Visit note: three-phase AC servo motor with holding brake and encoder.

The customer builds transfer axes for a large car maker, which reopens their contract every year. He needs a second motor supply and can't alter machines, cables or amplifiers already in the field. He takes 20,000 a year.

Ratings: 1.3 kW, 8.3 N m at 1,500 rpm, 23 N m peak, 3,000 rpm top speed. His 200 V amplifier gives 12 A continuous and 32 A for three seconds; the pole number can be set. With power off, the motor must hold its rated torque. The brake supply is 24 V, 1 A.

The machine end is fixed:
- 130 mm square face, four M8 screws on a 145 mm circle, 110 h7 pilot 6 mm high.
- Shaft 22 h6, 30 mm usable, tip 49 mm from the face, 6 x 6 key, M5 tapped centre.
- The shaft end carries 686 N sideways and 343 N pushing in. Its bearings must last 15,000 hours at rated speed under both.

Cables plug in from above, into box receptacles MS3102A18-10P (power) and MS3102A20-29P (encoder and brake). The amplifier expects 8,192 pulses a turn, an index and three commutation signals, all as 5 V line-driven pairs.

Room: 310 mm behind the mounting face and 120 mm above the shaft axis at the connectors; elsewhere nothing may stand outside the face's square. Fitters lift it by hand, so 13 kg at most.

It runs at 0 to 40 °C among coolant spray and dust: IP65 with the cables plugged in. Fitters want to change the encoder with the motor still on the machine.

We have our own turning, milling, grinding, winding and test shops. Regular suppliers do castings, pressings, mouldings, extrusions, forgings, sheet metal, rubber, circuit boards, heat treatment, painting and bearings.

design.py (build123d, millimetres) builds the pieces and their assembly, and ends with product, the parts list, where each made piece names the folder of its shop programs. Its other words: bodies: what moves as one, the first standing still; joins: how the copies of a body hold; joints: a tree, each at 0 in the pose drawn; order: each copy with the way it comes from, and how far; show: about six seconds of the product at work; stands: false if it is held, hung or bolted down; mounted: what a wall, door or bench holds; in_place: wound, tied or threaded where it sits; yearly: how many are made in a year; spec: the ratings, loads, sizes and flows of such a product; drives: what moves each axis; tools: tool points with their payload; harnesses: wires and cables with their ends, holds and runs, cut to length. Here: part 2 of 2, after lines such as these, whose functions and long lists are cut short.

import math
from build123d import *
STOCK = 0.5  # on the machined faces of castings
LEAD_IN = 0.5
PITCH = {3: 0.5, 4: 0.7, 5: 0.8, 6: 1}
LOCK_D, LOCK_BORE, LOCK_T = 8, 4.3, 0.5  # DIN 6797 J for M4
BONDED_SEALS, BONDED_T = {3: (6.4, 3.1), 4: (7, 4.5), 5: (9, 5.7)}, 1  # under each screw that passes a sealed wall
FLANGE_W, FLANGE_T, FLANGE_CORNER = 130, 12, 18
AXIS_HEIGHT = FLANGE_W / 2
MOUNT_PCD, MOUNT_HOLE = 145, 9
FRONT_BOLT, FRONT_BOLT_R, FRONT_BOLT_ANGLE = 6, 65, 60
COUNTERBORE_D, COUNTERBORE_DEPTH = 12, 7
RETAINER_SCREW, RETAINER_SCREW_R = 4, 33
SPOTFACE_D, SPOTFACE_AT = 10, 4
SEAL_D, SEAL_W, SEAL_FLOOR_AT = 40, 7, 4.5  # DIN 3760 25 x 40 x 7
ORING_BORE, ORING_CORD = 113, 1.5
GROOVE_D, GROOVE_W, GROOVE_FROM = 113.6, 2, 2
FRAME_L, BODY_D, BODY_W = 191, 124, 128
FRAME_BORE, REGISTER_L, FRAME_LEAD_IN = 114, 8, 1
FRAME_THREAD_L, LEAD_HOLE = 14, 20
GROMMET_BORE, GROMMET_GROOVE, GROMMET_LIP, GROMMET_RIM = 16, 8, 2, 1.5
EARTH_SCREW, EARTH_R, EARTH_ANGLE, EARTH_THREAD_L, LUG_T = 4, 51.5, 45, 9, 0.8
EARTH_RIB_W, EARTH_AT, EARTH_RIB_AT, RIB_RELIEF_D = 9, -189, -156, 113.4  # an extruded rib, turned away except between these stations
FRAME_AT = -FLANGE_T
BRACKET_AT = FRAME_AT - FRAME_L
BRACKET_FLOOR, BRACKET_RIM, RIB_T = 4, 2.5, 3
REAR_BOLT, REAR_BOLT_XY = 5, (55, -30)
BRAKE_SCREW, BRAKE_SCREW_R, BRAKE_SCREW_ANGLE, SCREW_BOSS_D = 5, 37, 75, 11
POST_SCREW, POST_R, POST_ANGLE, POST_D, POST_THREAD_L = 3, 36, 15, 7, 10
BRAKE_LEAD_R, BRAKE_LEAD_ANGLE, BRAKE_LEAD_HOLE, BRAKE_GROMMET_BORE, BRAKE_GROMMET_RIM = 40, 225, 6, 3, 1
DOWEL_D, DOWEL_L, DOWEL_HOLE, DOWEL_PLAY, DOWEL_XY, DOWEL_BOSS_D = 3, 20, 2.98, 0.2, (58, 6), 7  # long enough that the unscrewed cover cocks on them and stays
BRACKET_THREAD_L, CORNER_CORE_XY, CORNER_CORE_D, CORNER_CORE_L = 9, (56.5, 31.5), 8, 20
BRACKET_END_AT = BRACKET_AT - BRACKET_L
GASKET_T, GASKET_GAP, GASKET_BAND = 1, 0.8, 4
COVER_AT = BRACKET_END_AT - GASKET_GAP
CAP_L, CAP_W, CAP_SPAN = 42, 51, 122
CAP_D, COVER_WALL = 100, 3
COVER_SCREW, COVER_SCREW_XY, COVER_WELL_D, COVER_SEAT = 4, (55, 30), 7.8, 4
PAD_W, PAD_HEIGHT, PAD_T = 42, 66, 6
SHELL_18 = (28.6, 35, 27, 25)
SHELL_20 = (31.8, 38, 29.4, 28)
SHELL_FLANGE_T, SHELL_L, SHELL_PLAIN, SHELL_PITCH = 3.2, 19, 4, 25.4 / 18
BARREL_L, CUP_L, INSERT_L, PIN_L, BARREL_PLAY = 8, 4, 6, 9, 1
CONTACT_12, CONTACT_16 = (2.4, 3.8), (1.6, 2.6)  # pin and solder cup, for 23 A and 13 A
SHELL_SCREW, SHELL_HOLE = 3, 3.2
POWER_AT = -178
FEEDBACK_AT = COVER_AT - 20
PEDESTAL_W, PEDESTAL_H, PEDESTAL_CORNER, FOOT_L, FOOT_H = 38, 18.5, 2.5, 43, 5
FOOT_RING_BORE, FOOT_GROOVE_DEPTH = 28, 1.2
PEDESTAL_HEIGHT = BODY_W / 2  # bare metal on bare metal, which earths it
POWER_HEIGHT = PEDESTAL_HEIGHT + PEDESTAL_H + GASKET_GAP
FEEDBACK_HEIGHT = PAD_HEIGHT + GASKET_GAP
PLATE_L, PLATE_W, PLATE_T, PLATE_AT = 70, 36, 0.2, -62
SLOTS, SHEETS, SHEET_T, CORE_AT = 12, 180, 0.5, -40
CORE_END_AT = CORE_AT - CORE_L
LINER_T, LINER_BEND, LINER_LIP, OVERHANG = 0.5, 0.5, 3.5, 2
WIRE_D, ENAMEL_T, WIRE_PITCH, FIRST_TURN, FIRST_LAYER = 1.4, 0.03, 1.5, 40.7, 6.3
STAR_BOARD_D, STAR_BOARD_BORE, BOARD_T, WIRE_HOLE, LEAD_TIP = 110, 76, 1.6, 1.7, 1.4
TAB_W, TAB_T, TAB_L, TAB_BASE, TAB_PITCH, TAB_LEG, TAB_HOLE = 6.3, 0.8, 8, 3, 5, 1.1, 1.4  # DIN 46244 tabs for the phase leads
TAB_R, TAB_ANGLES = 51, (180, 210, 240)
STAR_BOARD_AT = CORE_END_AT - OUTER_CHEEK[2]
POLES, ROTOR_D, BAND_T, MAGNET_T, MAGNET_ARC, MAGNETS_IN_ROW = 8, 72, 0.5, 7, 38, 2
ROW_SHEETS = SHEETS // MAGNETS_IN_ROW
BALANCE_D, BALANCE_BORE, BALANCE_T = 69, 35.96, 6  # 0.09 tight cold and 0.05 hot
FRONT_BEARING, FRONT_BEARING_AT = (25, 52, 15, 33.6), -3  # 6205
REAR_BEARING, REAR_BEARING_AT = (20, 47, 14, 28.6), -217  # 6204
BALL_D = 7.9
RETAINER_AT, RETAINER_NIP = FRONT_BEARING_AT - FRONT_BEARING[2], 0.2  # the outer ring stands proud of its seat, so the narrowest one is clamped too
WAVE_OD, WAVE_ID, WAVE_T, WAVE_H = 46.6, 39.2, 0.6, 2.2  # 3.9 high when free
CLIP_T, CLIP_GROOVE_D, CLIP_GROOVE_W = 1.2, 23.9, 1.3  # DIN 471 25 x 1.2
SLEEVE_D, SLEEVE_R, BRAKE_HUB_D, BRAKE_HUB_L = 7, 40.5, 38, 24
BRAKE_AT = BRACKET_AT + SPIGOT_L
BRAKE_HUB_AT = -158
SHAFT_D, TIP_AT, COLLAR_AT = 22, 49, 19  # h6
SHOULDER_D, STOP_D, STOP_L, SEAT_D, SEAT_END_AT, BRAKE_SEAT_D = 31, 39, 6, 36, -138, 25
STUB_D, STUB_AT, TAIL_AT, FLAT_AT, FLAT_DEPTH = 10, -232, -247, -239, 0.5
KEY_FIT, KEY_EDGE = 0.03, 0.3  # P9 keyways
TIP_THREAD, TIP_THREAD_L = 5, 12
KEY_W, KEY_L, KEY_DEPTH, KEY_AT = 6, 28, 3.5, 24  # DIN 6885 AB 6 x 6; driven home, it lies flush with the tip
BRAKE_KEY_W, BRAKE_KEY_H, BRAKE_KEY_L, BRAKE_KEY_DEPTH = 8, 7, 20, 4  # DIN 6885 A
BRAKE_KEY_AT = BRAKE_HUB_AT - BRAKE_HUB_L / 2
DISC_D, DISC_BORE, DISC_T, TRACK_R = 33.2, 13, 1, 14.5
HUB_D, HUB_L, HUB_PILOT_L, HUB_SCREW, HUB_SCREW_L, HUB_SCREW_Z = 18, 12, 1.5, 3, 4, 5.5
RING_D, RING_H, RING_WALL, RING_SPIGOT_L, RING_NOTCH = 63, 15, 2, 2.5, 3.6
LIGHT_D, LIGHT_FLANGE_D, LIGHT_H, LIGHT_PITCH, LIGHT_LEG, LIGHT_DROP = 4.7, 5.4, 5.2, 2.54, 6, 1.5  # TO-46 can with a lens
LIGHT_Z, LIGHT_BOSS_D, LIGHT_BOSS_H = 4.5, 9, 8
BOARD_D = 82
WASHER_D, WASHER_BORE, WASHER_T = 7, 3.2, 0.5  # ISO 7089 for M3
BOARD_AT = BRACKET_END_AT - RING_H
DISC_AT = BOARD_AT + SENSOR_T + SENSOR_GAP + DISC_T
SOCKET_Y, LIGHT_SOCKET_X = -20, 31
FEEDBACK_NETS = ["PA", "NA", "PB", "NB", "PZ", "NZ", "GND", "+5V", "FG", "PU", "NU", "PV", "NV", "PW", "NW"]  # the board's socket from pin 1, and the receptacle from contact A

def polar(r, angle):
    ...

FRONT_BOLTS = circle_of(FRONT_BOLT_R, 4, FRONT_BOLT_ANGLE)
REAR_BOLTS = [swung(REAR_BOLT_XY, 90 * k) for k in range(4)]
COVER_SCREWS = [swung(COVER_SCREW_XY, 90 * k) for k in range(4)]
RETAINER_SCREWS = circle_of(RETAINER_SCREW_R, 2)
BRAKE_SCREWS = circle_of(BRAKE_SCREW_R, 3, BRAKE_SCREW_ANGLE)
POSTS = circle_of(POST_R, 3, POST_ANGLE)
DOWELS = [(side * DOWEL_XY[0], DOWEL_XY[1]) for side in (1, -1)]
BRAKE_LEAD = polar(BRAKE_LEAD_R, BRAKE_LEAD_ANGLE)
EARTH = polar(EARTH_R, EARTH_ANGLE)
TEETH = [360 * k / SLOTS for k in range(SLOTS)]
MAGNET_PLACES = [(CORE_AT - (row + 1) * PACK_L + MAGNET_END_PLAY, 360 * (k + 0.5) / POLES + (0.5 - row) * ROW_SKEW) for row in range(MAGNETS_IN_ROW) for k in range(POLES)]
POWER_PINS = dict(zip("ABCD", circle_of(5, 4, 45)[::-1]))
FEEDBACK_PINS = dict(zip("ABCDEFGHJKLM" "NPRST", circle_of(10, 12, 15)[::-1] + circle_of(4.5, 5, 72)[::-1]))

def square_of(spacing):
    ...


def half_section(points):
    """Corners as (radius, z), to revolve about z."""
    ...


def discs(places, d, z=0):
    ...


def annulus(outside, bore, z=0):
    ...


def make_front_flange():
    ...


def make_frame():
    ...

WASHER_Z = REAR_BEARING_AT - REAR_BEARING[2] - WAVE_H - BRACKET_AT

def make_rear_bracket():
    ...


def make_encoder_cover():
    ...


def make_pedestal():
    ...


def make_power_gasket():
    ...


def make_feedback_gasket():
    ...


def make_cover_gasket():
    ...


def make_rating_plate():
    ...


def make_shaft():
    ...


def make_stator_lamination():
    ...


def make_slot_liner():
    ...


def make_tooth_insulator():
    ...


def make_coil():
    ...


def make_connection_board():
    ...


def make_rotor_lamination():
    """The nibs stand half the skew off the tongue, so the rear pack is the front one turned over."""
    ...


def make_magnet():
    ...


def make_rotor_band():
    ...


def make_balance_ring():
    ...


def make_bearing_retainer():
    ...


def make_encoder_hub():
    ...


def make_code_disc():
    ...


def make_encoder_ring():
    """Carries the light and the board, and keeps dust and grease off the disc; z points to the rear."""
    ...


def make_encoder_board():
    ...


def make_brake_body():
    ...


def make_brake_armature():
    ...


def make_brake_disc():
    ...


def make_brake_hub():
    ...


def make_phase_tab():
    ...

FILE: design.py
def make_encoder_light():
    with BuildPart() as light:
        revolve(half_section([(0, 0), (LIGHT_FLANGE_D / 2, 0), (LIGHT_FLANGE_D / 2, 0.5), (LIGHT_D / 2, 0.5), (LIGHT_D / 2, LIGHT_H, 1.5), (0, LIGHT_H)]), Axis.Z)
        with GridLocations(0, LIGHT_PITCH, 1, 2):  # legs, bent outward
            Box(0.4, 0.4, LIGHT_DROP, align=(Align.CENTER, Align.CENTER, Align.MAX))
            with Locations((0, 0, -LIGHT_DROP)):
                Box(LIGHT_LEG, 0.4, 0.4, align=(Align.MIN, Align.CENTER, Align.CENTER))
    return light.part


def ball_row(bearing):
    bore, outside, width, _ = bearing
    with BuildSketch(Plane.XZ) as ball:
        with Locations(((bore + outside) / 4, width / 2)):
            Circle(BALL_D / 2)
    return ball.sketch


def make_inner_ring(bearing):
    bore, _, width, shoulder = bearing
    with BuildPart() as ring:
        extrude(annulus(shoulder, bore), width)
        fillet(ring.edges().filter_by(GeomType.CIRCLE).group_by(SortBy.RADIUS)[0], 1)
        revolve(ball_row(bearing), Axis.Z, mode=Mode.SUBTRACT)
    return ring.part


def make_outer_ring(bearing):
    _, outside, width, shoulder = bearing
    with BuildPart() as ring:
        extrude(annulus(outside, shoulder), width)
        fillet(ring.edges().filter_by(GeomType.CIRCLE).group_by(SortBy.RADIUS)[-1], 1)
        revolve(ball_row(bearing), Axis.Z)
        for z in (0, width):  # the seals lie below the faces
            extrude(discs([(0, 0)], outside - 8.6, z), 0.3, both=True, mode=Mode.SUBTRACT)
    return ring.part


def make_lip_seal():
    r, h = FRONT_BEARING[0] / 2, (SEAL_D - FRONT_BEARING[0]) / 2
    case = [(0.93, 0), (1, 0.1), (1, 0.9), (0.93, 1), (0.76, 1), (0.72, 0.95), (0.72, 0.28)]
    lip = [(0.3, 0.28), (0.25, 0.42), (0.3, 0.56), (0.3, 0.76), (0.36, 0.8), (0.36, 0.88), (0.3, 0.95), (0.23, 0.95), (0, 0.72), (0.2, 0.28), (0.22, 0)]
    with BuildPart() as seal:
        revolve(half_section([*[(r + a * h, b * SEAL_W) for a, b in case], *[(r + a * SEAL_W, b * SEAL_W) for a, b in lip]]), Axis.Z)
        with Locations((0, 0, 0.66 * SEAL_W)):
            Torus(r + 0.34 * SEAL_W, 0.07 * SEAL_W)  # garter spring
    return seal.part


def make_o_ring(bore):
    with BuildPart() as ring:
        Torus((bore + ORING_CORD) / 2, ORING_CORD / 2)
    return ring.part


def make_wave_washer():
    wave = (WAVE_H - WAVE_T) / 2
    rims = [Edge.make_spline([(*polar(d / 2, a), wave + polar(wave, 3 * a)[0]) for a in range(0, 360, 10)], periodic=True) for d in (WAVE_ID, WAVE_OD)]
    with BuildPart() as washer:
        extrude(Face.make_surface_from_curves(*rims), amount=WAVE_T, dir=(0, 0, 1))
    return washer.part


def make_circlip(lug=4.4, back=3, gap=4.2, eye=2):
    inner, across = CLIP_GROOVE_D / 2, gap / 2 + eye
    down = math.sqrt((inner + lug - eye) ** 2 - across**2)
    with BuildPart() as ring:
        with BuildSketch():
            with Locations((0, 0.2 * back)):
                Circle(inner + 0.8 * back)
            with Locations((0, -0.6 * inner)):
                Rectangle(gap + 4 * eye, inner + lug, align=(Align.CENTER, Align.MAX))
            Circle(inner + lug, mode=Mode.INTERSECT)
            Circle(inner, mode=Mode.SUBTRACT)
            Rectangle(gap, inner + 2 * lug, align=(Align.CENTER, Align.MAX), mode=Mode.SUBTRACT)
            with Locations((-across, -down), (across, -down)):
                Circle(eye / 2, mode=Mode.SUBTRACT)
        extrude(amount=CLIP_T)
    return ring.part


def make_lock_washer():
    with BuildPart() as washer:
        with BuildSketch():
            add(annulus(LOCK_D, LOCK_BORE))
            with PolarLocations(LOCK_BORE / 2, 8):
                Rectangle((LOCK_D - LOCK_BORE) / 2, 2 * LOCK_T, mode=Mode.SUBTRACT)
        extrude(amount=LOCK_T)
    return washer.part


def make_bonded_seal(size):
    with BuildPart() as washer:
        extrude(annulus(*BONDED_SEALS[size]), BONDED_T)
    return washer.part


def make_washer():
    with BuildPart() as washer:
        extrude(annulus(WASHER_D, WASHER_BORE), WASHER_T)
    return washer.part


def make_grommet(hole, bore, wall, rim):
    with BuildPart() as grommet:
        for z, way in ((0, 1), (-wall, -1)):
            extrude(annulus(hole + 2 * rim, bore, z), way * GROMMET_LIP)
        extrude(annulus(hole, bore), -wall)
        fillet(grommet.edges().group_by(Axis.Z)[0] + grommet.edges().group_by(Axis.Z)[-1], 1)
    return grommet.part


def make_dowel():
    with BuildPart() as pin:
        extrude(discs([(0, 0)], DOWEL_D), DOWEL_L)
        chamfer(pin.edges().filter_by(GeomType.CIRCLE), DOWEL_D / 10)
    return pin.part


def make_output_key():
    with BuildPart() as key:
        with BuildSketch():
            SlotOverall(KEY_L, KEY_W)
            Rectangle(KEY_L / 2, KEY_W, align=(Align.MIN, Align.CENTER))
        extrude(amount=KEY_W)
        chamfer(key.faces().filter_by(Axis.Z).edges(), KEY_EDGE)
    return key.part


def make_brake_key():
    with BuildPart() as key:
        with BuildSketch():
            SlotOverall(BRAKE_KEY_L, BRAKE_KEY_W)
        extrude(amount=BRAKE_KEY_H)
        chamfer(key.faces().filter_by(Axis.Z).edges(), KEY_EDGE)
    return key.part


def make_receptacle_shell(shell):
    thread, flange, spacing, barrel = shell
    top, crest, root = SHELL_FLANGE_T + SHELL_L, thread / 2, thread / 2 - 0.6 * SHELL_PITCH
    flanks = 2 * int((SHELL_L - SHELL_PLAIN) / SHELL_PITCH)
    ridges = [(crest if k % 2 else root, top - LEAD_IN - (flanks - k) * SHELL_PITCH / 2) for k in range(flanks + 1)]
    with BuildPart() as body:
        with BuildSketch():
            RectangleRounded(flange, flange, (flange - spacing) / 2)
            Circle(barrel / 2, mode=Mode.SUBTRACT)
            with Locations(*square_of(spacing)):
                Circle(SHELL_HOLE / 2, mode=Mode.SUBTRACT)
        extrude(amount=SHELL_FLANGE_T)
        revolve(half_section([(barrel / 2 - 1, -BARREL_L), (barrel / 2, -BARREL_L), (barrel / 2, 0), (crest, 0), (crest, ridges[0][1] - SHELL_PITCH / 2), *ridges, (root - LEAD_IN, top), (barrel / 2 - 1, top)]), Axis.Z)
        with Locations((barrel / 2 - 1, 0, INSERT_L)):  # polarising key
            Box(2.4, 2, top - INSERT_L - 2, align=(Align.CENTER, Align.CENTER, Align.MIN))
    return body.part


def make_receptacle_insert(shell, pins, contact):
    with BuildPart() as insert:
        extrude(discs([(0, 0)], shell[3] - 2, -BARREL_L), BARREL_L + INSERT_L)
        extrude(discs(pins.values(), contact[0], INSERT_L), PIN_L)
        extrude(discs(pins.values(), contact[1], -BARREL_L), -CUP_L)  # solder cups
    return insert.part


def make_set_screw(size, length):
    with BuildPart() as screw:
        extrude(discs([(0, 0)], size), -length)
        chamfer(screw.edges().group_by(Axis.Z)[0], size / 8)
        with BuildSketch():
            RegularPolygon(size / 4, 6, major_radius=False)
        extrude(amount=-size / 2, mode=Mode.SUBTRACT)
    return screw.part


def make_cap_screw(size, length):
    head, socket = {4: (7, 3), 5: (8.5, 4), 6: (10, 5)}[size]
    with BuildPart() as screw:
        extrude(discs([(0, 0)], head), size)
        extrude(discs([(0, 0)], size), -length)
        chamfer(screw.edges().group_by(Axis.Z)[0] + screw.edges().group_by(Axis.Z)[-1], size / 10)
        with BuildSketch(Plane.XY.offset(size)):
            RegularPolygon(socket / 2, 6, major_radius=False)
        extrude(amount=-0.55 * size, mode=Mode.SUBTRACT)
    return screw.part


def make_pan_screw(size, length):
    head, height = {3: (5.6, 2.4), 4: (8, 3.1)}[size]
    with BuildPart() as screw:
        extrude(discs([(0, 0)], head), height)
        fillet(screw.edges().group_by(Axis.Z)[-1], height / 2)
        extrude(discs([(0, 0)], size), -length)
        with BuildSketch(Plane.XY.offset(height)):
            for turn in (0, 90):
                Rectangle(size, size / 4, rotation=turn)
        extrude(amount=-0.6 * height, mode=Mode.SUBTRACT)
    return screw.part


def on_axis(at, xy=(0, 0), turn=0):
    """The place of a piece whose z points to the shaft's tip."""
    return Pos(at, xy[0], AXIS_HEIGHT + xy[1]) * Plane.YZ.location * Rot(0, 0, turn)


def to_rear(at, xy=(0, 0), turn=0):
    """The place of a piece whose z points to the encoder's end."""
    return on_axis(at, xy, turn) * Rot(0, 180, 0)


def on_top(at, height, xy=(0, 0)):
    return Pos(at + xy[0], xy[1], AXIS_HEIGHT + height)


def point(at, xy=(0, 0)):
    return [at, xy[0], AXIS_HEIGHT + xy[1]]


SQUEEZE = (GASKET_T - GASKET_GAP) / 2

if __name__ == "__main__":
    stator_sheet, rotor_sheet, magnet = make_stator_lamination(), make_rotor_lamination(), make_magnet()
    liner, insulator, coil = make_slot_liner(), make_tooth_insulator(), make_coil()
    balance_ring, o_ring, circlip = make_balance_ring(), make_o_ring(ORING_BORE), make_circlip()
    flange_screw, bracket_screw = make_cap_screw(FRONT_BOLT, 16), make_cap_screw(REAR_BOLT, 16)
    retainer_screw, cover_screw = make_cap_screw(RETAINER_SCREW, 30), make_cap_screw(COVER_SCREW, 12)
    pedestal_screw, shell_screw, board_screw = make_pan_screw(SHELL_SCREW, 28), make_pan_screw(SHELL_SCREW, 10), make_pan_screw(POST_SCREW, 25)
    dowel, shell_seal, retainer_seal, bracket_seal = make_dowel(), make_bonded_seal(SHELL_SCREW), make_bonded_seal(RETAINER_SCREW), make_bonded_seal(REAR_BOLT)
    phase_tab, washer = make_phase_tab(), make_washer()
    assembly = Compound(children=[
        on_axis(FRAME_AT) * make_frame(),  # Frame-1
        on_axis(0) * make_front_flange(),  # Front flange-1
        on_axis(BRACKET_AT) * make_rear_bracket(),  # Rear bracket-1
        on_axis(COVER_AT) * make_encoder_cover(),  # Encoder cover-1
        on_axis(COVER_AT - SQUEEZE) * make_cover_gasket(),  # Cover gasket-1
        on_top(POWER_AT, BODY_W / 2) * make_grommet(LEAD_HOLE, GROMMET_BORE, GROMMET_GROOVE, GROMMET_RIM),  # Grommet-1
        on_axis(BRACKET_AT + STOCK, BRAKE_LEAD) * make_grommet(BRAKE_LEAD_HOLE, BRAKE_GROMMET_BORE, BRACKET_FLOOR + STOCK, BRAKE_GROMMET_RIM),  # Brake grommet-1
        *[to_rear(BRACKET_END_AT + DOWEL_L / 2, xy) * dowel for xy in DOWELS],  # Cover dowel
        on_top(POWER_AT, PEDESTAL_HEIGHT + FOOT_GROOVE_DEPTH / 2) * make_o_ring(FOOT_RING_BORE),  # Pedestal O-ring-1
        on_top(POWER_AT, PEDESTAL_HEIGHT) * make_pedestal(),  # Pedestal-1
        on_top(POWER_AT, PEDESTAL_HEIGHT + PEDESTAL_H - SQUEEZE) * make_power_gasket(),  # Power gasket-1
        on_top(POWER_AT, POWER_HEIGHT) * make_receptacle_shell(SHELL_18),  # Power receptacle-1
        on_top(POWER_AT, POWER_HEIGHT) * make_receptacle_insert(SHELL_18, POWER_PINS, CONTACT_12),  # Power contact insert-1
        on_top(FEEDBACK_AT, PAD_HEIGHT - SQUEEZE) * make_feedback_gasket(),  # Feedback gasket-1
        on_top(FEEDBACK_AT, FEEDBACK_HEIGHT) * make_receptacle_shell(SHELL_20),  # Feedback receptacle-1
        on_top(FEEDBACK_AT, FEEDBACK_HEIGHT) * make_receptacle_insert(SHELL_20, FEEDBACK_PINS, CONTACT_16),  # Feedback contact insert-1
        on_top(PLATE_AT, BODY_W / 2) * make_rating_plate(),  # Rating plate-1
        *[on_axis(CORE_END_AT + k * SHEET_T) * stator_sheet for k in range(SHEETS)],  # Stator lamination
        *[on_axis(CORE_END_AT - OVERHANG, turn=a + 180 / SLOTS) * liner for a in TEETH],  # Slot liner
        *[on_axis(CORE_AT, turn=a) * insulator for a in TEETH],  # Tooth insulator
        *[to_rear(CORE_END_AT, turn=a + 180) * insulator for a in TEETH],  # Tooth insulator
        *[on_axis(CORE_AT + OVERHANG, polar(FIRST_TURN, a), a) * Rot(0, 90, 0) * coil for a in TEETH],  # Stator coil
        to_rear(STAR_BOARD_AT) * make_connection_board(),  # Connection board-1
        *[to_rear(STAR_BOARD_AT - BOARD_T, polar(TAB_R, a), a) * phase_tab for a in TAB_ANGLES],  # Phase tab
        on_axis(0) * make_shaft(),  # Shaft-1
        *[on_axis(CORE_AT - (k + 1) * SHEET_T) * rotor_sheet for k in range(ROW_SHEETS)],  # Rotor lamination
        *[to_rear(CORE_AT - k * SHEET_T, turn=180) * rotor_sheet for k in range(ROW_SHEETS, SHEETS)],  # Rotor lamination
        *[on_axis(at, turn=a - MAGNET_ARC / 2) * magnet for at, a in MAGNET_PLACES],  # Rotor magnet
        on_axis(CORE_END_AT) * make_rotor_band(),  # Rotor band-1
        *[on_axis(at) * balance_ring for at in (CORE_AT, CORE_END_AT - BALANCE_T)],  # Balance ring
        Pos(KEY_AT + KEY_L / 2, SHAFT_D / 2 - KEY_DEPTH, AXIS_HEIGHT) * Rot(-90, 0, 0) * make_output_key(),  # Output key-1
        to_rear(FRONT_BEARING_AT) * make_inner_ring(FRONT_BEARING),  # Front bearing inner ring-1
        to_rear(FRONT_BEARING_AT) * make_outer_ring(FRONT_BEARING),  # Front bearing outer ring-1
        to_rear(REAR_BEARING_AT) * make_inner_ring(REAR_BEARING),  # Rear bearing inner ring-1
        to_rear(REAR_BEARING_AT) * make_outer_ring(REAR_BEARING),  # Rear bearing outer ring-1
        to_rear(RETAINER_AT) * make_bearing_retainer(),  # Bearing retainer-1
        on_axis(FRONT_BEARING_AT) * circlip,  # Circlip-1
        to_rear(BRAKE_HUB_AT - BRAKE_HUB_L) * circlip,  # Circlip-2
        on_axis(BRACKET_AT + WASHER_Z) * make_wave_washer(),  # Wave washer-1
        on_axis(SEAL_FLOOR_AT) * make_lip_seal(),  # Lip seal-1
        on_axis(FRAME_AT - GROOVE_FROM - GROOVE_W / 2) * o_ring,  # O-ring-1
        on_axis(BRACKET_AT + GROOVE_FROM + GROOVE_W / 2) * o_ring,  # O-ring-2
        on_axis(BRAKE_AT) * make_brake_body(),  # Brake body-1
        on_axis(BRAKE_AT) * make_brake_armature(),  # Brake armature-1
        on_axis(BRAKE_AT) * make_brake_disc(),  # Brake disc-1
        on_axis(BRAKE_HUB_AT) * make_brake_hub(),  # Brake hub-1
        Pos(BRAKE_KEY_AT, BRAKE_SEAT_D / 2 - BRAKE_KEY_DEPTH, AXIS_HEIGHT) * Rot(-90, 0, 0) * make_brake_key(),  # Brake key-1
        on_axis(DISC_AT) * make_encoder_hub(),  # Encoder hub-1
        to_rear(DISC_AT) * make_code_disc(),  # Code disc-1
        to_rear(BRACKET_END_AT) * make_encoder_ring(),  # Encoder ring-1
        to_rear(BRACKET_END_AT - LIGHT_Z, (-TRACK_R, 0)) * make_encoder_light(),  # Encoder light-1
        to_rear(BOARD_AT) * make_encoder_board(),  # Encoder board-1
        *[on_axis(-COUNTERBORE_DEPTH, xy) * flange_screw for xy in FRONT_BOLTS],  # Flange screw
        *[on_axis(SPOTFACE_AT, xy) * retainer_seal for xy in RETAINER_SCREWS],  # Retainer washer
        *[on_axis(SPOTFACE_AT + BONDED_T, xy) * retainer_screw for xy in RETAINER_SCREWS],  # Retainer screw
        *[to_rear(BRACKET_AT - BRACKET_FLOOR, xy) * bracket_seal for xy in REAR_BOLTS],  # Bracket washer
        *[to_rear(BRACKET_AT - BRACKET_FLOOR - BONDED_T, xy) * bracket_screw for xy in REAR_BOLTS],  # Bracket screw
        *[to_rear(BRACKET_AT - BRACKET_FLOOR, xy) * bracket_screw for xy in BRAKE_SCREWS],  # Brake screw
        *[to_rear(COVER_AT - COVER_SEAT, xy) * cover_screw for xy in COVER_SCREWS],  # Cover screw
        Pos(DISC_AT + HUB_SCREW_Z, STUB_D / 2 - FLAT_DEPTH + HUB_SCREW_L, AXIS_HEIGHT) * Rot(-90, 0, 0) * make_set_screw(HUB_SCREW, HUB_SCREW_L),  # Hub screw-1
        to_rear(EARTH_AT, EARTH) * make_lock_washer(),  # Lock washer-1
        to_rear(EARTH_AT - LOCK_T - LUG_T, EARTH) * make_pan_screw(EARTH_SCREW, 8),  # Earth screw-1
        *[to_rear(BOARD_AT - BOARD_T, xy) * washer for xy in POSTS],  # Board washer
        *[to_rear(BOARD_AT - BOARD_T - WASHER_T, xy) * board_screw for xy in POSTS],  # Board screw
        *[on_top(POWER_AT, POWER_HEIGHT + SHELL_FLANGE_T, xy) * shell_seal for xy in square_of(SHELL_18[2])],  # Receptacle washer
        *[on_top(FEEDBACK_AT, FEEDBACK_HEIGHT + SHELL_FLANGE_T, xy) * shell_seal for xy in square_of(SHELL_20[2])],  # Receptacle washer
        *[on_top(POWER_AT, POWER_HEIGHT + SHELL_FLANGE_T + BONDED_T, xy) * pedestal_screw for xy in square_of(SHELL_18[2])],  # Pedestal screw
        *[on_top(FEEDBACK_AT, FEEDBACK_HEIGHT + SHELL_FLANGE_T + BONDED_T, xy) * shell_screw for xy in square_of(SHELL_20[2])],  # Receptacle screw
    ])


def copies(name, count, first=1):
    return [f"{name}-{k}" for k in range(first, first + count)]


def put(names, way, travel):
    return {"put": [names] if isinstance(names, str) else names, "from": way, "travel": travel}


def made(folder, material, finish, **more):
    return {"folder": folder, "material": material, "finish": finish, **more}


def bought(name, material, finish, grams, **more):
    return {"bought": name, "material": material, "finish": finish, "grams": grams, **more}


FRONT, REAR, ABOVE, FAR = [1, 0, 0], [-1, 0, 0], [0, 0, 1], [0, 1, 0]
RATED_TORQUE, PEAK_TORQUE, TOP_RPM = 8.3, 23, 3000
BLACK, OLIVE = "#232526 paint", "#45432f paint"
BRAKE = "spring-applied brake 10 N m, 24 V 21.5 W with varistor, for a splined hub, 90 x 36"
POWER = "MS3102A18-10P box receptacle, 4 pins of size 12, 500 V 23 A"
FEEDBACK = "MS3102A20-29P box receptacle, 17 pins"
STATOR_SHEETS, ROTOR_SHEETS = copies("Stator lamination", SHEETS), copies("Rotor lamination", SHEETS)
PACKS = {"front pack": ROTOR_SHEETS[:ROW_SHEETS], "rear pack": ROTOR_SHEETS[ROW_SHEETS:]}
COILS, LINERS, MAGNETS = copies("Stator coil", SLOTS), copies("Slot liner", SLOTS), copies("Rotor magnet", POLES * MAGNETS_IN_ROW)
FRONT_CAPS, REAR_CAPS = copies("Tooth insulator", SLOTS), copies("Tooth insulator", SLOTS, SLOTS + 1)

LOOM_R, BREAKOUT_ANGLE = 51, 150
TAB_TIP_AT = STAR_BOARD_AT - BOARD_T - TAB_BASE - TAB_L
COVER_FLOOR_AT = COVER_AT - CAP_L + COVER_WALL
BRAKE_PLUG = point(BRACKET_END_AT, polar(52, BRAKE_LEAD_ANGLE))
FEEDBACK_COLOURS = ["blue", "white-blue", "yellow", "white-yellow", "green", "white-green", "black", "red", "green-yellow", "violet", "white-violet", "grey", "white-grey", "orange", "white-orange"]
BRAKE_WIRES = [("BRAKE+", "S", "AWG22 brown PTFE", 0.9), ("BRAKE-", "T", "AWG22 white PTFE", 0.9)]


def solder_cups(insert, at, height, contacts, amps):
    z = AXIS_HEIGHT + height - BARREL_L - CUP_L
    return {"on": insert, "by": "solder", "at": [at, 0, z], "out": [0, 0, -1], "pins": {name: [at + x, y, z] for name, (x, y) in contacts.items()}, "amps": amps}


def round_brake(at, angle):
    return point(at, polar(LOOM_R, angle))


# Supply, all from the amplifier, which also holds the stop circuit:
#   earth: power pin D, to its own screw in the frame
#   encoder: 5 V, 0.3 A, feedback pins H and G; six RS-422 pairs go back; the sensor feeds the light
#   brake: 24 V, 0.9 A, feedback pins S and T, as a twisted pair with its own plug, so that no wire ties the bracket to the frame;
#     it closes without current, and its varistor keeps the switching spike off the signals
HARNESSES = [
    {"name": "Power", "after": "Power contact insert-1",  # soldered and sleeved on the bench; its locking spades and ring go on through the frame's open rear end
     "ends": {**{phase: {"on": f"Phase tab-{k}", "by": "spade 6.3", "at": point(TAB_TIP_AT, polar(TAB_R, angle)), "out": REAR, "keyed": "by length and colour", "after": "Pedestal screw-1"}
                 for k, (phase, angle) in enumerate(zip("uvw", TAB_ANGLES), 1)},
              "earth": {"on": "Earth screw-1", "by": "ring M4", "at": point(EARTH_AT - LOCK_T, EARTH), "out": [0, *polar(1, EARTH_ANGLE + 100)], "row": REAR, "after": "Earth screw-1"},
              "power": solder_cups("Power contact insert-1", POWER_AT, POWER_HEIGHT, POWER_PINS, 23)},
     "holds": {"breakout": {"by": "glue", "on": "Frame-1", "at": point(POWER_AT, polar(FRAME_BORE / 2 - 3, BREAKOUT_ANGLE)), "along": [0, *polar(1, BREAKOUT_ANGLE - 90)], "after": "Earth screw-1"}},
     "runs": [*[[phase, length, round_brake(POWER_AT - 3 * k, angle - 12), "breakout"] for k, (phase, length, angle) in enumerate(zip("uvw", (35, 65, 95), TAB_ANGLES))],
              {"via": ["breakout", 70, round_brake(POWER_AT, 120), "power"], "cover": "sleeve"},
              ["earth", 52, round_brake(POWER_AT - 10, 78), "power"]],
     "wires": [["U", "u.1", "power.A", "AWG14 red PTFE 600 V", 10.7], ["V", "v.1", "power.B", "AWG14 white PTFE 600 V", 10.7], ["W", "w.1", "power.C", "AWG14 blue PTFE 600 V", 10.7],
               ["PE", "earth.1", "power.D", "AWG14 green-yellow PTFE 600 V"]]},
    {"name": "Brake", "after": "Brake screw-1",
     "ends": {"coil": {"on": "Brake body-1", "by": "lead", "at": point(BRAKE_AT, BRAKE_LEAD), "out": REAR, "row": FAR, "pitch": 1.3},
              "plug": {"on": "Rear bracket-1", "by": "Micro-Fit 2", "at": BRAKE_PLUG, "out": FRONT, "row": [0, *polar(1, BRAKE_LEAD_ANGLE)], "mates": "Feedback.brake", "fitted_in_place": True}},
     "runs": [["coil", 40, point(BRACKET_AT - 2 * BRACKET_FLOOR, BRAKE_LEAD), "plug"]],
     "wires": [[net, f"coil.{k}", f"plug.{k}", *wire] for k, (net, _, *wire) in enumerate(BRAKE_WIRES, 1)]},
    {"name": "Light", "after": "Encoder light-1",
     "ends": {"light": {"on": "Encoder light-1", "by": "solder", "at": point(BRACKET_END_AT - LIGHT_Z + LIGHT_DROP, (-TRACK_R - LIGHT_LEG, 0)), "out": [0, -1, 0], "row": ABOVE, "pitch": LIGHT_PITCH},
              "board": {"board": "Encoder board-1", "ref": "J2", "after": "Board screw-1"}},
     "holds": {"notch": {"by": "glue", "on": "Encoder ring-1", "at": point(BRACKET_END_AT - LIGHT_Z + LIGHT_DROP, ((RING_WALL - RING_D) / 2, 0)), "along": FAR}},
     "runs": [["light", 10, "notch", 45, point(BOARD_AT, (-BOARD_D / 2 - 5, 0)), "board"]],
     "wires": [["ANODE", "light.1", "board.1", "AWG28 red PTFE", 0.03], ["GND", "light.2", "board.2", "AWG28 white PTFE", 0.03]]},
    {"name": "Feedback", "after": "Cover gasket-1",
     "ends": {"encoder": {"board": "Encoder board-1", "ref": "J1"},
              "brake": {"on": "Rear bracket-1", "by": "Micro-Fit 2", "at": BRAKE_PLUG, "out": REAR, "row": [0, *polar(1, BRAKE_LEAD_ANGLE)], "mates": "Brake.plug"},
              "feedback": solder_cups("Feedback contact insert-1", FEEDBACK_AT, FEEDBACK_HEIGHT, FEEDBACK_PINS, 13)},
     "holds": {"fan": {"at": point(COVER_FLOOR_AT + 5.5, (0, SOCKET_Y - 16)), "along": [0, 0.5, -0.87]},
               "relief": {"by": "glue", "on": "Encoder cover-1", "at": point(COVER_FLOOR_AT + 2.2, (33, 10)), "along": ABOVE, "after": "Receptacle screw-1"},
               "brake relief": {"by": "glue", "on": "Encoder cover-1", "at": point(COVER_FLOOR_AT + 1.3, (-22, 20)), "along": ABOVE, "after": "Receptacle screw-1"}},
     "runs": [["encoder", 22, "fan"],
              {"via": ["fan", 80, point(COVER_FLOOR_AT + 5.5, (26, -34)), "relief", 65, point(FEEDBACK_AT - 5, (10, 32)), "feedback"], "cover": "twisted"},
              {"via": ["brake", 115, point(COVER_FLOOR_AT + 7, (-28, -30)), "brake relief", 50, "feedback"], "cover": "twisted"}],
     "wires": [*[[net, f"encoder.{k}", f"feedback.{contact}", f"AWG26 {colour} PTFE", 0.3 if net in ("+5V", "GND") else 0.02]
                 for k, (net, contact, colour) in enumerate(zip(FEEDBACK_NETS, FEEDBACK_PINS, FEEDBACK_COLOURS), 1)],
               *[[net, f"brake.{k}", f"feedback.{contact}", *wire] for k, (net, contact, *wire) in enumerate(BRAKE_WIRES, 1)]]},
]

product = {
    "name": "AC servo motor",
    "yearly": 20000,
    "pieces": {
        "Frame": made("frame", "aluminium 6063-T6", BLACK),
        "Front flange": made("front_flange", "aluminium A380", "aluminium", inside="#55565c paint"),  # painted black round its edge, with mounting face and pilot bare
        "Rear bracket": made("rear_bracket", "aluminium A380", BLACK),
        "Encoder cover": made("encoder_cover", "aluminium A380", BLACK),
        "Pedestal": made("pedestal", "aluminium A380", BLACK),
        "Cover gasket": made("cover_gasket", "rubber NBR", "black rubber"),
        "Power gasket": made("power_gasket", "rubber NBR", "black rubber"),
        "Feedback gasket": made("feedback_gasket", "rubber NBR", "black rubber"),
        "Rating plate": made("rating_plate", "PET", "dark grey plastic"),
        "Stator lamination": made("stator_lamination", "electrical steel M400-50A", "grey steel"),
        "Slot liner": made("slot_liner", "PET", "white plastic"),
        "Tooth insulator": made("tooth_insulator", "PBT-GF30 V0", "#d8c98e plastic"),
        "Stator coil": made("stator_coil", "copper", "copper", flexible=True),  # 4.6 m of soft enamelled wire, needle-wound on its tooth; it bends but doesn't spring
        "Connection board": made("connection_board", "FR4", "green"),
        "Shaft": made("shaft", "steel C45", "bright steel"),
        "Rotor lamination": made("rotor_lamination", "electrical steel M400-50A", "grey steel"),
        "Balance ring": made("balance_ring", "aluminium 6061-T6", "aluminium"),
        "Bearing retainer": made("bearing_retainer", "mild steel S235", "zinc steel"),
        "Encoder hub": made("encoder_hub", "aluminium 6061-T6", "aluminium"),
        "Encoder ring": made("encoder_ring", "PBT-GF30", "black plastic"),
        "Encoder board": made("encoder_board", "FR4", "green"),
        "Rotor magnet": bought("NdFeB N38SH arc magnet R35.5 x 7 x 44, nickel plated", "sintered NdFeB", "nickel", 49),
        "Rotor band": bought("glass-fibre banding tape, epoxy prepreg", "glass fibre", "#c9b27c plastic", 19),
        "Code disc": bought("glass code disc 33.2 x 13 x 1 for iC-PT3348H, 2048 lines, index and 8-pole commutation tracks", "glass", "chrome", 2),
        "Encoder light": bought("infrared encoder LED iC-TL85 in a TO-46 can with lens, 850 nm, 1.5 V 20 mA", "steel can, glass lens", "nickel", 0.3),
        "Phase tab": bought("board tab DIN 46244 6.3 x 0.8 with two legs, 25 A", "brass C260", "tin", 0.5),
        "Power receptacle": bought(POWER, "aluminium", OLIVE, 16),
        "Power contact insert": bought(POWER, "phenolic with copper alloy pins", "black plastic", 12),
        "Feedback receptacle": bought(FEEDBACK, "aluminium", OLIVE, 19),
        "Feedback contact insert": bought(FEEDBACK, "phenolic with copper alloy pins", "black plastic", 19),
        "Brake body": bought(BRAKE, "mild steel S235", "zinc steel", 820, threads=[
            {"male": False, "d": BRAKE_SCREW, "pitch": PITCH[BRAKE_SCREW], "from": [x, y, 0], "to": [x, y, BRACKET_THREAD_L]} for x, y in BRAKE_SCREWS]),
        "Brake armature": bought(BRAKE, "mild steel S235", "nitrided grey steel", 140),
        "Brake disc": bought(BRAKE, "steel disc with linings", "black linings", 45),
        "Brake hub": bought("splined brake hub 52 x 24, 24 teeth, bore 25 with keyway", "steel C45", "bright steel", 205),
        "Output key": bought("parallel key with one round end DIN6885 AB 6 x 6 x 28, steel C45", "steel C45", "bright steel", 8),
        "Brake key": bought("parallel key DIN6885 A 8 x 7 x 20, steel C45", "steel C45", "bright steel", 8),
        "Circlip": bought("shaft circlip DIN 471 25 x 1.2, groove 23.9 x 1.3", "spring steel", "blackened spring steel", 1.8, flexible=True),
        "Wave washer": bought("wave spring washer for bearing 6204, 46.6 x 39.2 x 0.6, 90 N", "spring steel", "bright steel", 2.3, flexible=True),

        "Lock washer": bought("toothed lock washer DIN 6797 J 4.3", "spring steel", "zinc steel", 0.1),
        "Lip seal": bought("rotary shaft seal 25 x 40 x 7, type A, nbr", "rubber", "black rubber", 12),
        "O-ring": {"bought": "ORING 113x1.5"},
        "Pedestal O-ring": {"bought": "ORING 28x1.5"},
        "Grommet": bought("silicone grommet for a 20 hole in an 8 wall, bore 16", "silicone", "black rubber", 2),
        "Brake grommet": bought("silicone grommet for a 6 hole in a 4.5 wall, bore 3", "silicone", "black rubber", 0.4),
        "Receptacle washer": bought("bonded washer 3.1 x 6.4 x 1", "mild steel S235", "blackened steel", 0.2),
        "Retainer washer": bought("bonded washer 4.5 x 7 x 1", "mild steel S235", "blackened steel", 0.2),
        "Bracket washer": bought("bonded washer 5.7 x 9 x 1", "mild steel S235", "zinc steel", 0.3),
        "Cover dowel": {"bought": "ISO2338 3x20"},
        "Board washer": {"bought": "ISO7089 M3"},
        "Front bearing inner ring": {"bought": "BEARING 6205"},
        "Front bearing outer ring": {"bought": "BEARING 6205"},
        "Rear bearing inner ring": {"bought": "BEARING 6204"},
        "Rear bearing outer ring": {"bought": "BEARING 6204"},
        # Every screw but the earth screw is set with thread locker, which isn't listed as a join
        "Flange screw": {"bought": "ISO4762 M6x16", "finish": "blackened steel"},
        "Retainer screw": {"bought": "ISO4762 M4x30", "finish": "blackened steel"},
        "Bracket screw": {"bought": "ISO4762 M5x16"},
        "Brake screw": {"bought": "ISO4762 M5x16"},
        "Cover screw": {"bought": "ISO4762 M4x12", "finish": "blackened steel"},
        "Hub screw": {"bought": "ISO4026 M3x4"},
        "Earth screw": {"bought": "ISO7045 M4x8"},
        "Board screw": {"bought": "ISO7045 M3x25"},
        "Pedestal screw": {"bought": "ISO7045 M3x28", "finish": "blackened steel"},
        "Receptacle screw": {"bought": "ISO7045 M3x10", "finish": "blackened steel"},
    },
    "bodies": {
        "housing": ["Frame-1"],
        "rotor": ["Shaft-1", *ROTOR_SHEETS, *MAGNETS, "Rotor band-1", *copies("Balance ring", 2), *copies("Circlip", 2), "Output key-1", "Brake key-1", "Brake hub-1", "Brake disc-1",
                  "Front bearing inner ring-1", "Rear bearing inner ring-1", "Encoder hub-1", "Code disc-1", "Hub screw-1"],
    },
    "joins": [
        *[[sheet, "Frame-1", "press"] for sheet in STATOR_SHEETS],  # the frame is shrunk on
        *[[a, b, "glue"] for stack in (STATOR_SHEETS, *PACKS.values()) for a, b in zip(stack, stack[1:])],  # bonding varnish
        *[[liner, STATOR_SHEETS[0], "glue"] for liner in LINERS],  # impregnating resin, which bonds liners, insulators and coils to the whole core
        *[[cap, STATOR_SHEETS[-1], "glue"] for cap in FRONT_CAPS],
        *[[cap, STATOR_SHEETS[0], "glue"] for cap in REAR_CAPS],
        *[[coil, cap, "glue"] for coil, cap in zip(COILS, FRONT_CAPS)],
        *[[piece, "Connection board-1", "solder"] for piece in [*COILS, *copies("Phase tab", 3)]],
        *[[piece, "Shaft-1", "press"] for piece in [*ROTOR_SHEETS, *copies("Balance ring", 2), "Front bearing inner ring-1", "Rear bearing inner ring-1", "Output key-1", "Brake key-1"]],
        *[[magnet, ROTOR_SHEETS[k // POLES * ROW_SHEETS + ROW_SHEETS // 2], "glue"] for k, magnet in enumerate(MAGNETS)],  # to all sheets of its row
        *[["Rotor band-1", magnet, "glue"] for magnet in MAGNETS],
        *[[pin, "Rear bracket-1", "press"] for pin in copies("Cover dowel", 2)],
        ["Front bearing outer ring-1", "Front flange-1", "press"],
        ["Brake grommet-1", "Rear bracket-1", "snap"],
        ["Encoder light-1", "Encoder ring-1", "glue"],
        ["Grommet-1", "Frame-1", "snap"],
        ["Lip seal-1", "Front flange-1", "press"],
        ["Code disc-1", "Encoder hub-1", "glue"],
        ["Rating plate-1", "Frame-1", "glue"],
    ],
    "joints": [{"name": "shaft", "type": "hinge", "on": "housing", "moves": "rotor", "at": point(0), "axis": FRONT}],
    "drives": [{"joint": "shaft", "by": [COILS[0], MAGNETS[0]], "rated": RATED_TORQUE, "peak": PEAK_TORQUE, "speed": 6 * TOP_RPM, "brake": True}],
    "tools": [{"on": "Shaft-1", "at": point(TIP_AT), "payload_kg": 70}],  # the 686 N that may hang on the shaft's end
    "stands": False,
    "mounted": ["Front flange-1"],  # four M8 screws hold it to the machine
    "harnesses": HARNESSES,
    "order": [
        {"group": "board", "steps": [
            {"put": ["Connection board-1"]},
            put(copies("Phase tab", 3), REAR, 10)]},
        {"group": "stator", "steps": [
            {"put": STATOR_SHEETS[:1]},
            *[put(sheet, FRONT, 5) for sheet in STATOR_SHEETS[1:]],
            put(LINERS, FRONT, 100),
            put(FRONT_CAPS, FRONT, 20),
            put(REAR_CAPS, REAR, 20),
            {"put": COILS, "in_place": "wound"},
            put("@board", REAR, 20)]},
        *[{"group": pack, "steps": [{"put": sheets[:1]}, *[put(sheet, REAR, 5) for sheet in sheets[1:]]]} for pack, sheets in PACKS.items()],  # stacked on a keyed mandrel and baked
        {"group": "flange", "steps": [
            {"put": ["Front flange-1"]},
            put(["Front bearing inner ring-1", "Front bearing outer ring-1"], REAR, 30),
            put("Bearing retainer-1", REAR, 20),
            put(copies("Retainer washer", 2), FRONT, 20),
            put(copies("Retainer screw", 2), FRONT, 40),
            put("O-ring-1", REAR, 30)]},
        {"group": "rotor", "steps": [
            {"put": ["Shaft-1"]},
            *[put(piece, REAR, 220) for piece in ["Balance ring-1", "@front pack", "@rear pack", "Balance ring-2"]],
            *[put(magnet, [0, *polar(1, a)], 20) for magnet, (_, a) in zip(MAGNETS, MAGNET_PLACES)],
            {"put": ["Rotor band-1"], "in_place": "wound"},
            put("Brake key-1", FAR, 20),
            put("Brake hub-1", REAR, 100),
            put("Circlip-2", REAR, 70),
            put(["Rear bearing inner ring-1", "Rear bearing outer ring-1"], REAR, 40),
            put("@flange", FRONT, 80),  # pressed on by a sleeve on the inner ring, through the seal's bore
            put("Circlip-1", FRONT, 60),
            put("Lip seal-1", FRONT, 60)]},
        {"group": "bracket", "steps": [
            {"put": ["Rear bracket-1"]},
            put(copies("Cover dowel", 2), REAR, 20),
            put(["O-ring-2", "Wave washer-1", "Brake grommet-1"], FRONT, 50),
            put(["Brake body-1", "Brake armature-1", "Brake disc-1"], FRONT, 20),
            put(copies("Brake screw", 3), REAR, 60)]},
        {"group": "ring", "steps": [
            {"put": ["Encoder ring-1"]},
            put("Encoder light-1", REAR, 20)]},
        {"group": "disc", "steps": [  # centred and indexed on a mandrel with the shaft's flat
            {"put": ["Encoder hub-1"]},
            put("Code disc-1", REAR, 20)]},
        {"group": "cover", "steps": [
            {"put": ["Encoder cover-1"]},
            put("Feedback gasket-1", ABOVE, 20),
            put(["Feedback receptacle-1", "Feedback contact insert-1"], ABOVE, 30),
            put(copies("Receptacle washer", 4, 5), ABOVE, 30),
            put(copies("Receptacle screw", 4), ABOVE, 30)]},
        {"put": ["Frame-1"]},
        put("@stator", FRONT, 150),  # on a mandrel that is keyed in the slot mouths and guided by the frame's screw holes
        put("Grommet-1", ABOVE, 20),
        put("Pedestal O-ring-1", ABOVE, 20),
        put("Pedestal-1", ABOVE, 20),
        put("Power gasket-1", ABOVE, 20),
        put(["Power receptacle-1", "Power contact insert-1"], ABOVE, 30),
        put(copies("Receptacle washer", 4), ABOVE, 30),
        put(copies("Pedestal screw", 4), ABOVE, 50),
        put("Lock washer-1", REAR, 30),
        put("Earth screw-1", REAR, 30),
        put("@rotor", FRONT, 250),
        put(copies("Flange screw", 4), FRONT, 30),
        put("@bracket", REAR, 100),  # the bearing guides it, and the shaft is turned until the splines meet
        put(copies("Bracket washer", 4), REAR, 40),
        put(copies("Bracket screw", 4), REAR, 60),
        put("@ring", REAR, 20),
        put("@disc", REAR, 20),
        put("Hub screw-1", FAR, 70),
        put("Encoder board-1", REAR, 20),
        put(copies("Board washer", 3), REAR, 20),
        put(copies("Board screw", 3), REAR, 30),
        put("Cover gasket-1", REAR, 30),
        put("@cover", REAR, 40),
        put(copies("Cover screw", 4), REAR, 50),
        put("Output key-1", FAR, 20),
        put("Rating plate-1", ABOVE, 10),
    ],
    "show": [{"move": {"shaft": 90}, "seconds": 0.8}, {"move": {"shaft": 180}, "seconds": 0.8}, {"move": {"shaft": -180}, "seconds": 1.4},
             {"move": {"shaft": 1080}, "seconds": 3, "steady": True}],
    "spec": {"grams": 11500,  # with the brake
             "size": [TIP_AT - COVER_AT + CAP_L, FLANGE_W, None], "mates": [["Front flange-1", f"PCD {MOUNT_PCD}"], ["Shaft-1", f"M{TIP_THREAD}"]],
             "volts": 200, "watts": 1300, "ip": 65,
             "loads": [{"on": "Shaft-1", "newtons": 686, "way": [0, 0, -1], "at": point(TIP_AT)}, {"on": "Shaft-1", "newtons": 343, "way": REAR, "at": point(TIP_AT)},
                       {"joint": "shaft", "newton_metres": PEAK_TORQUE}]},
}
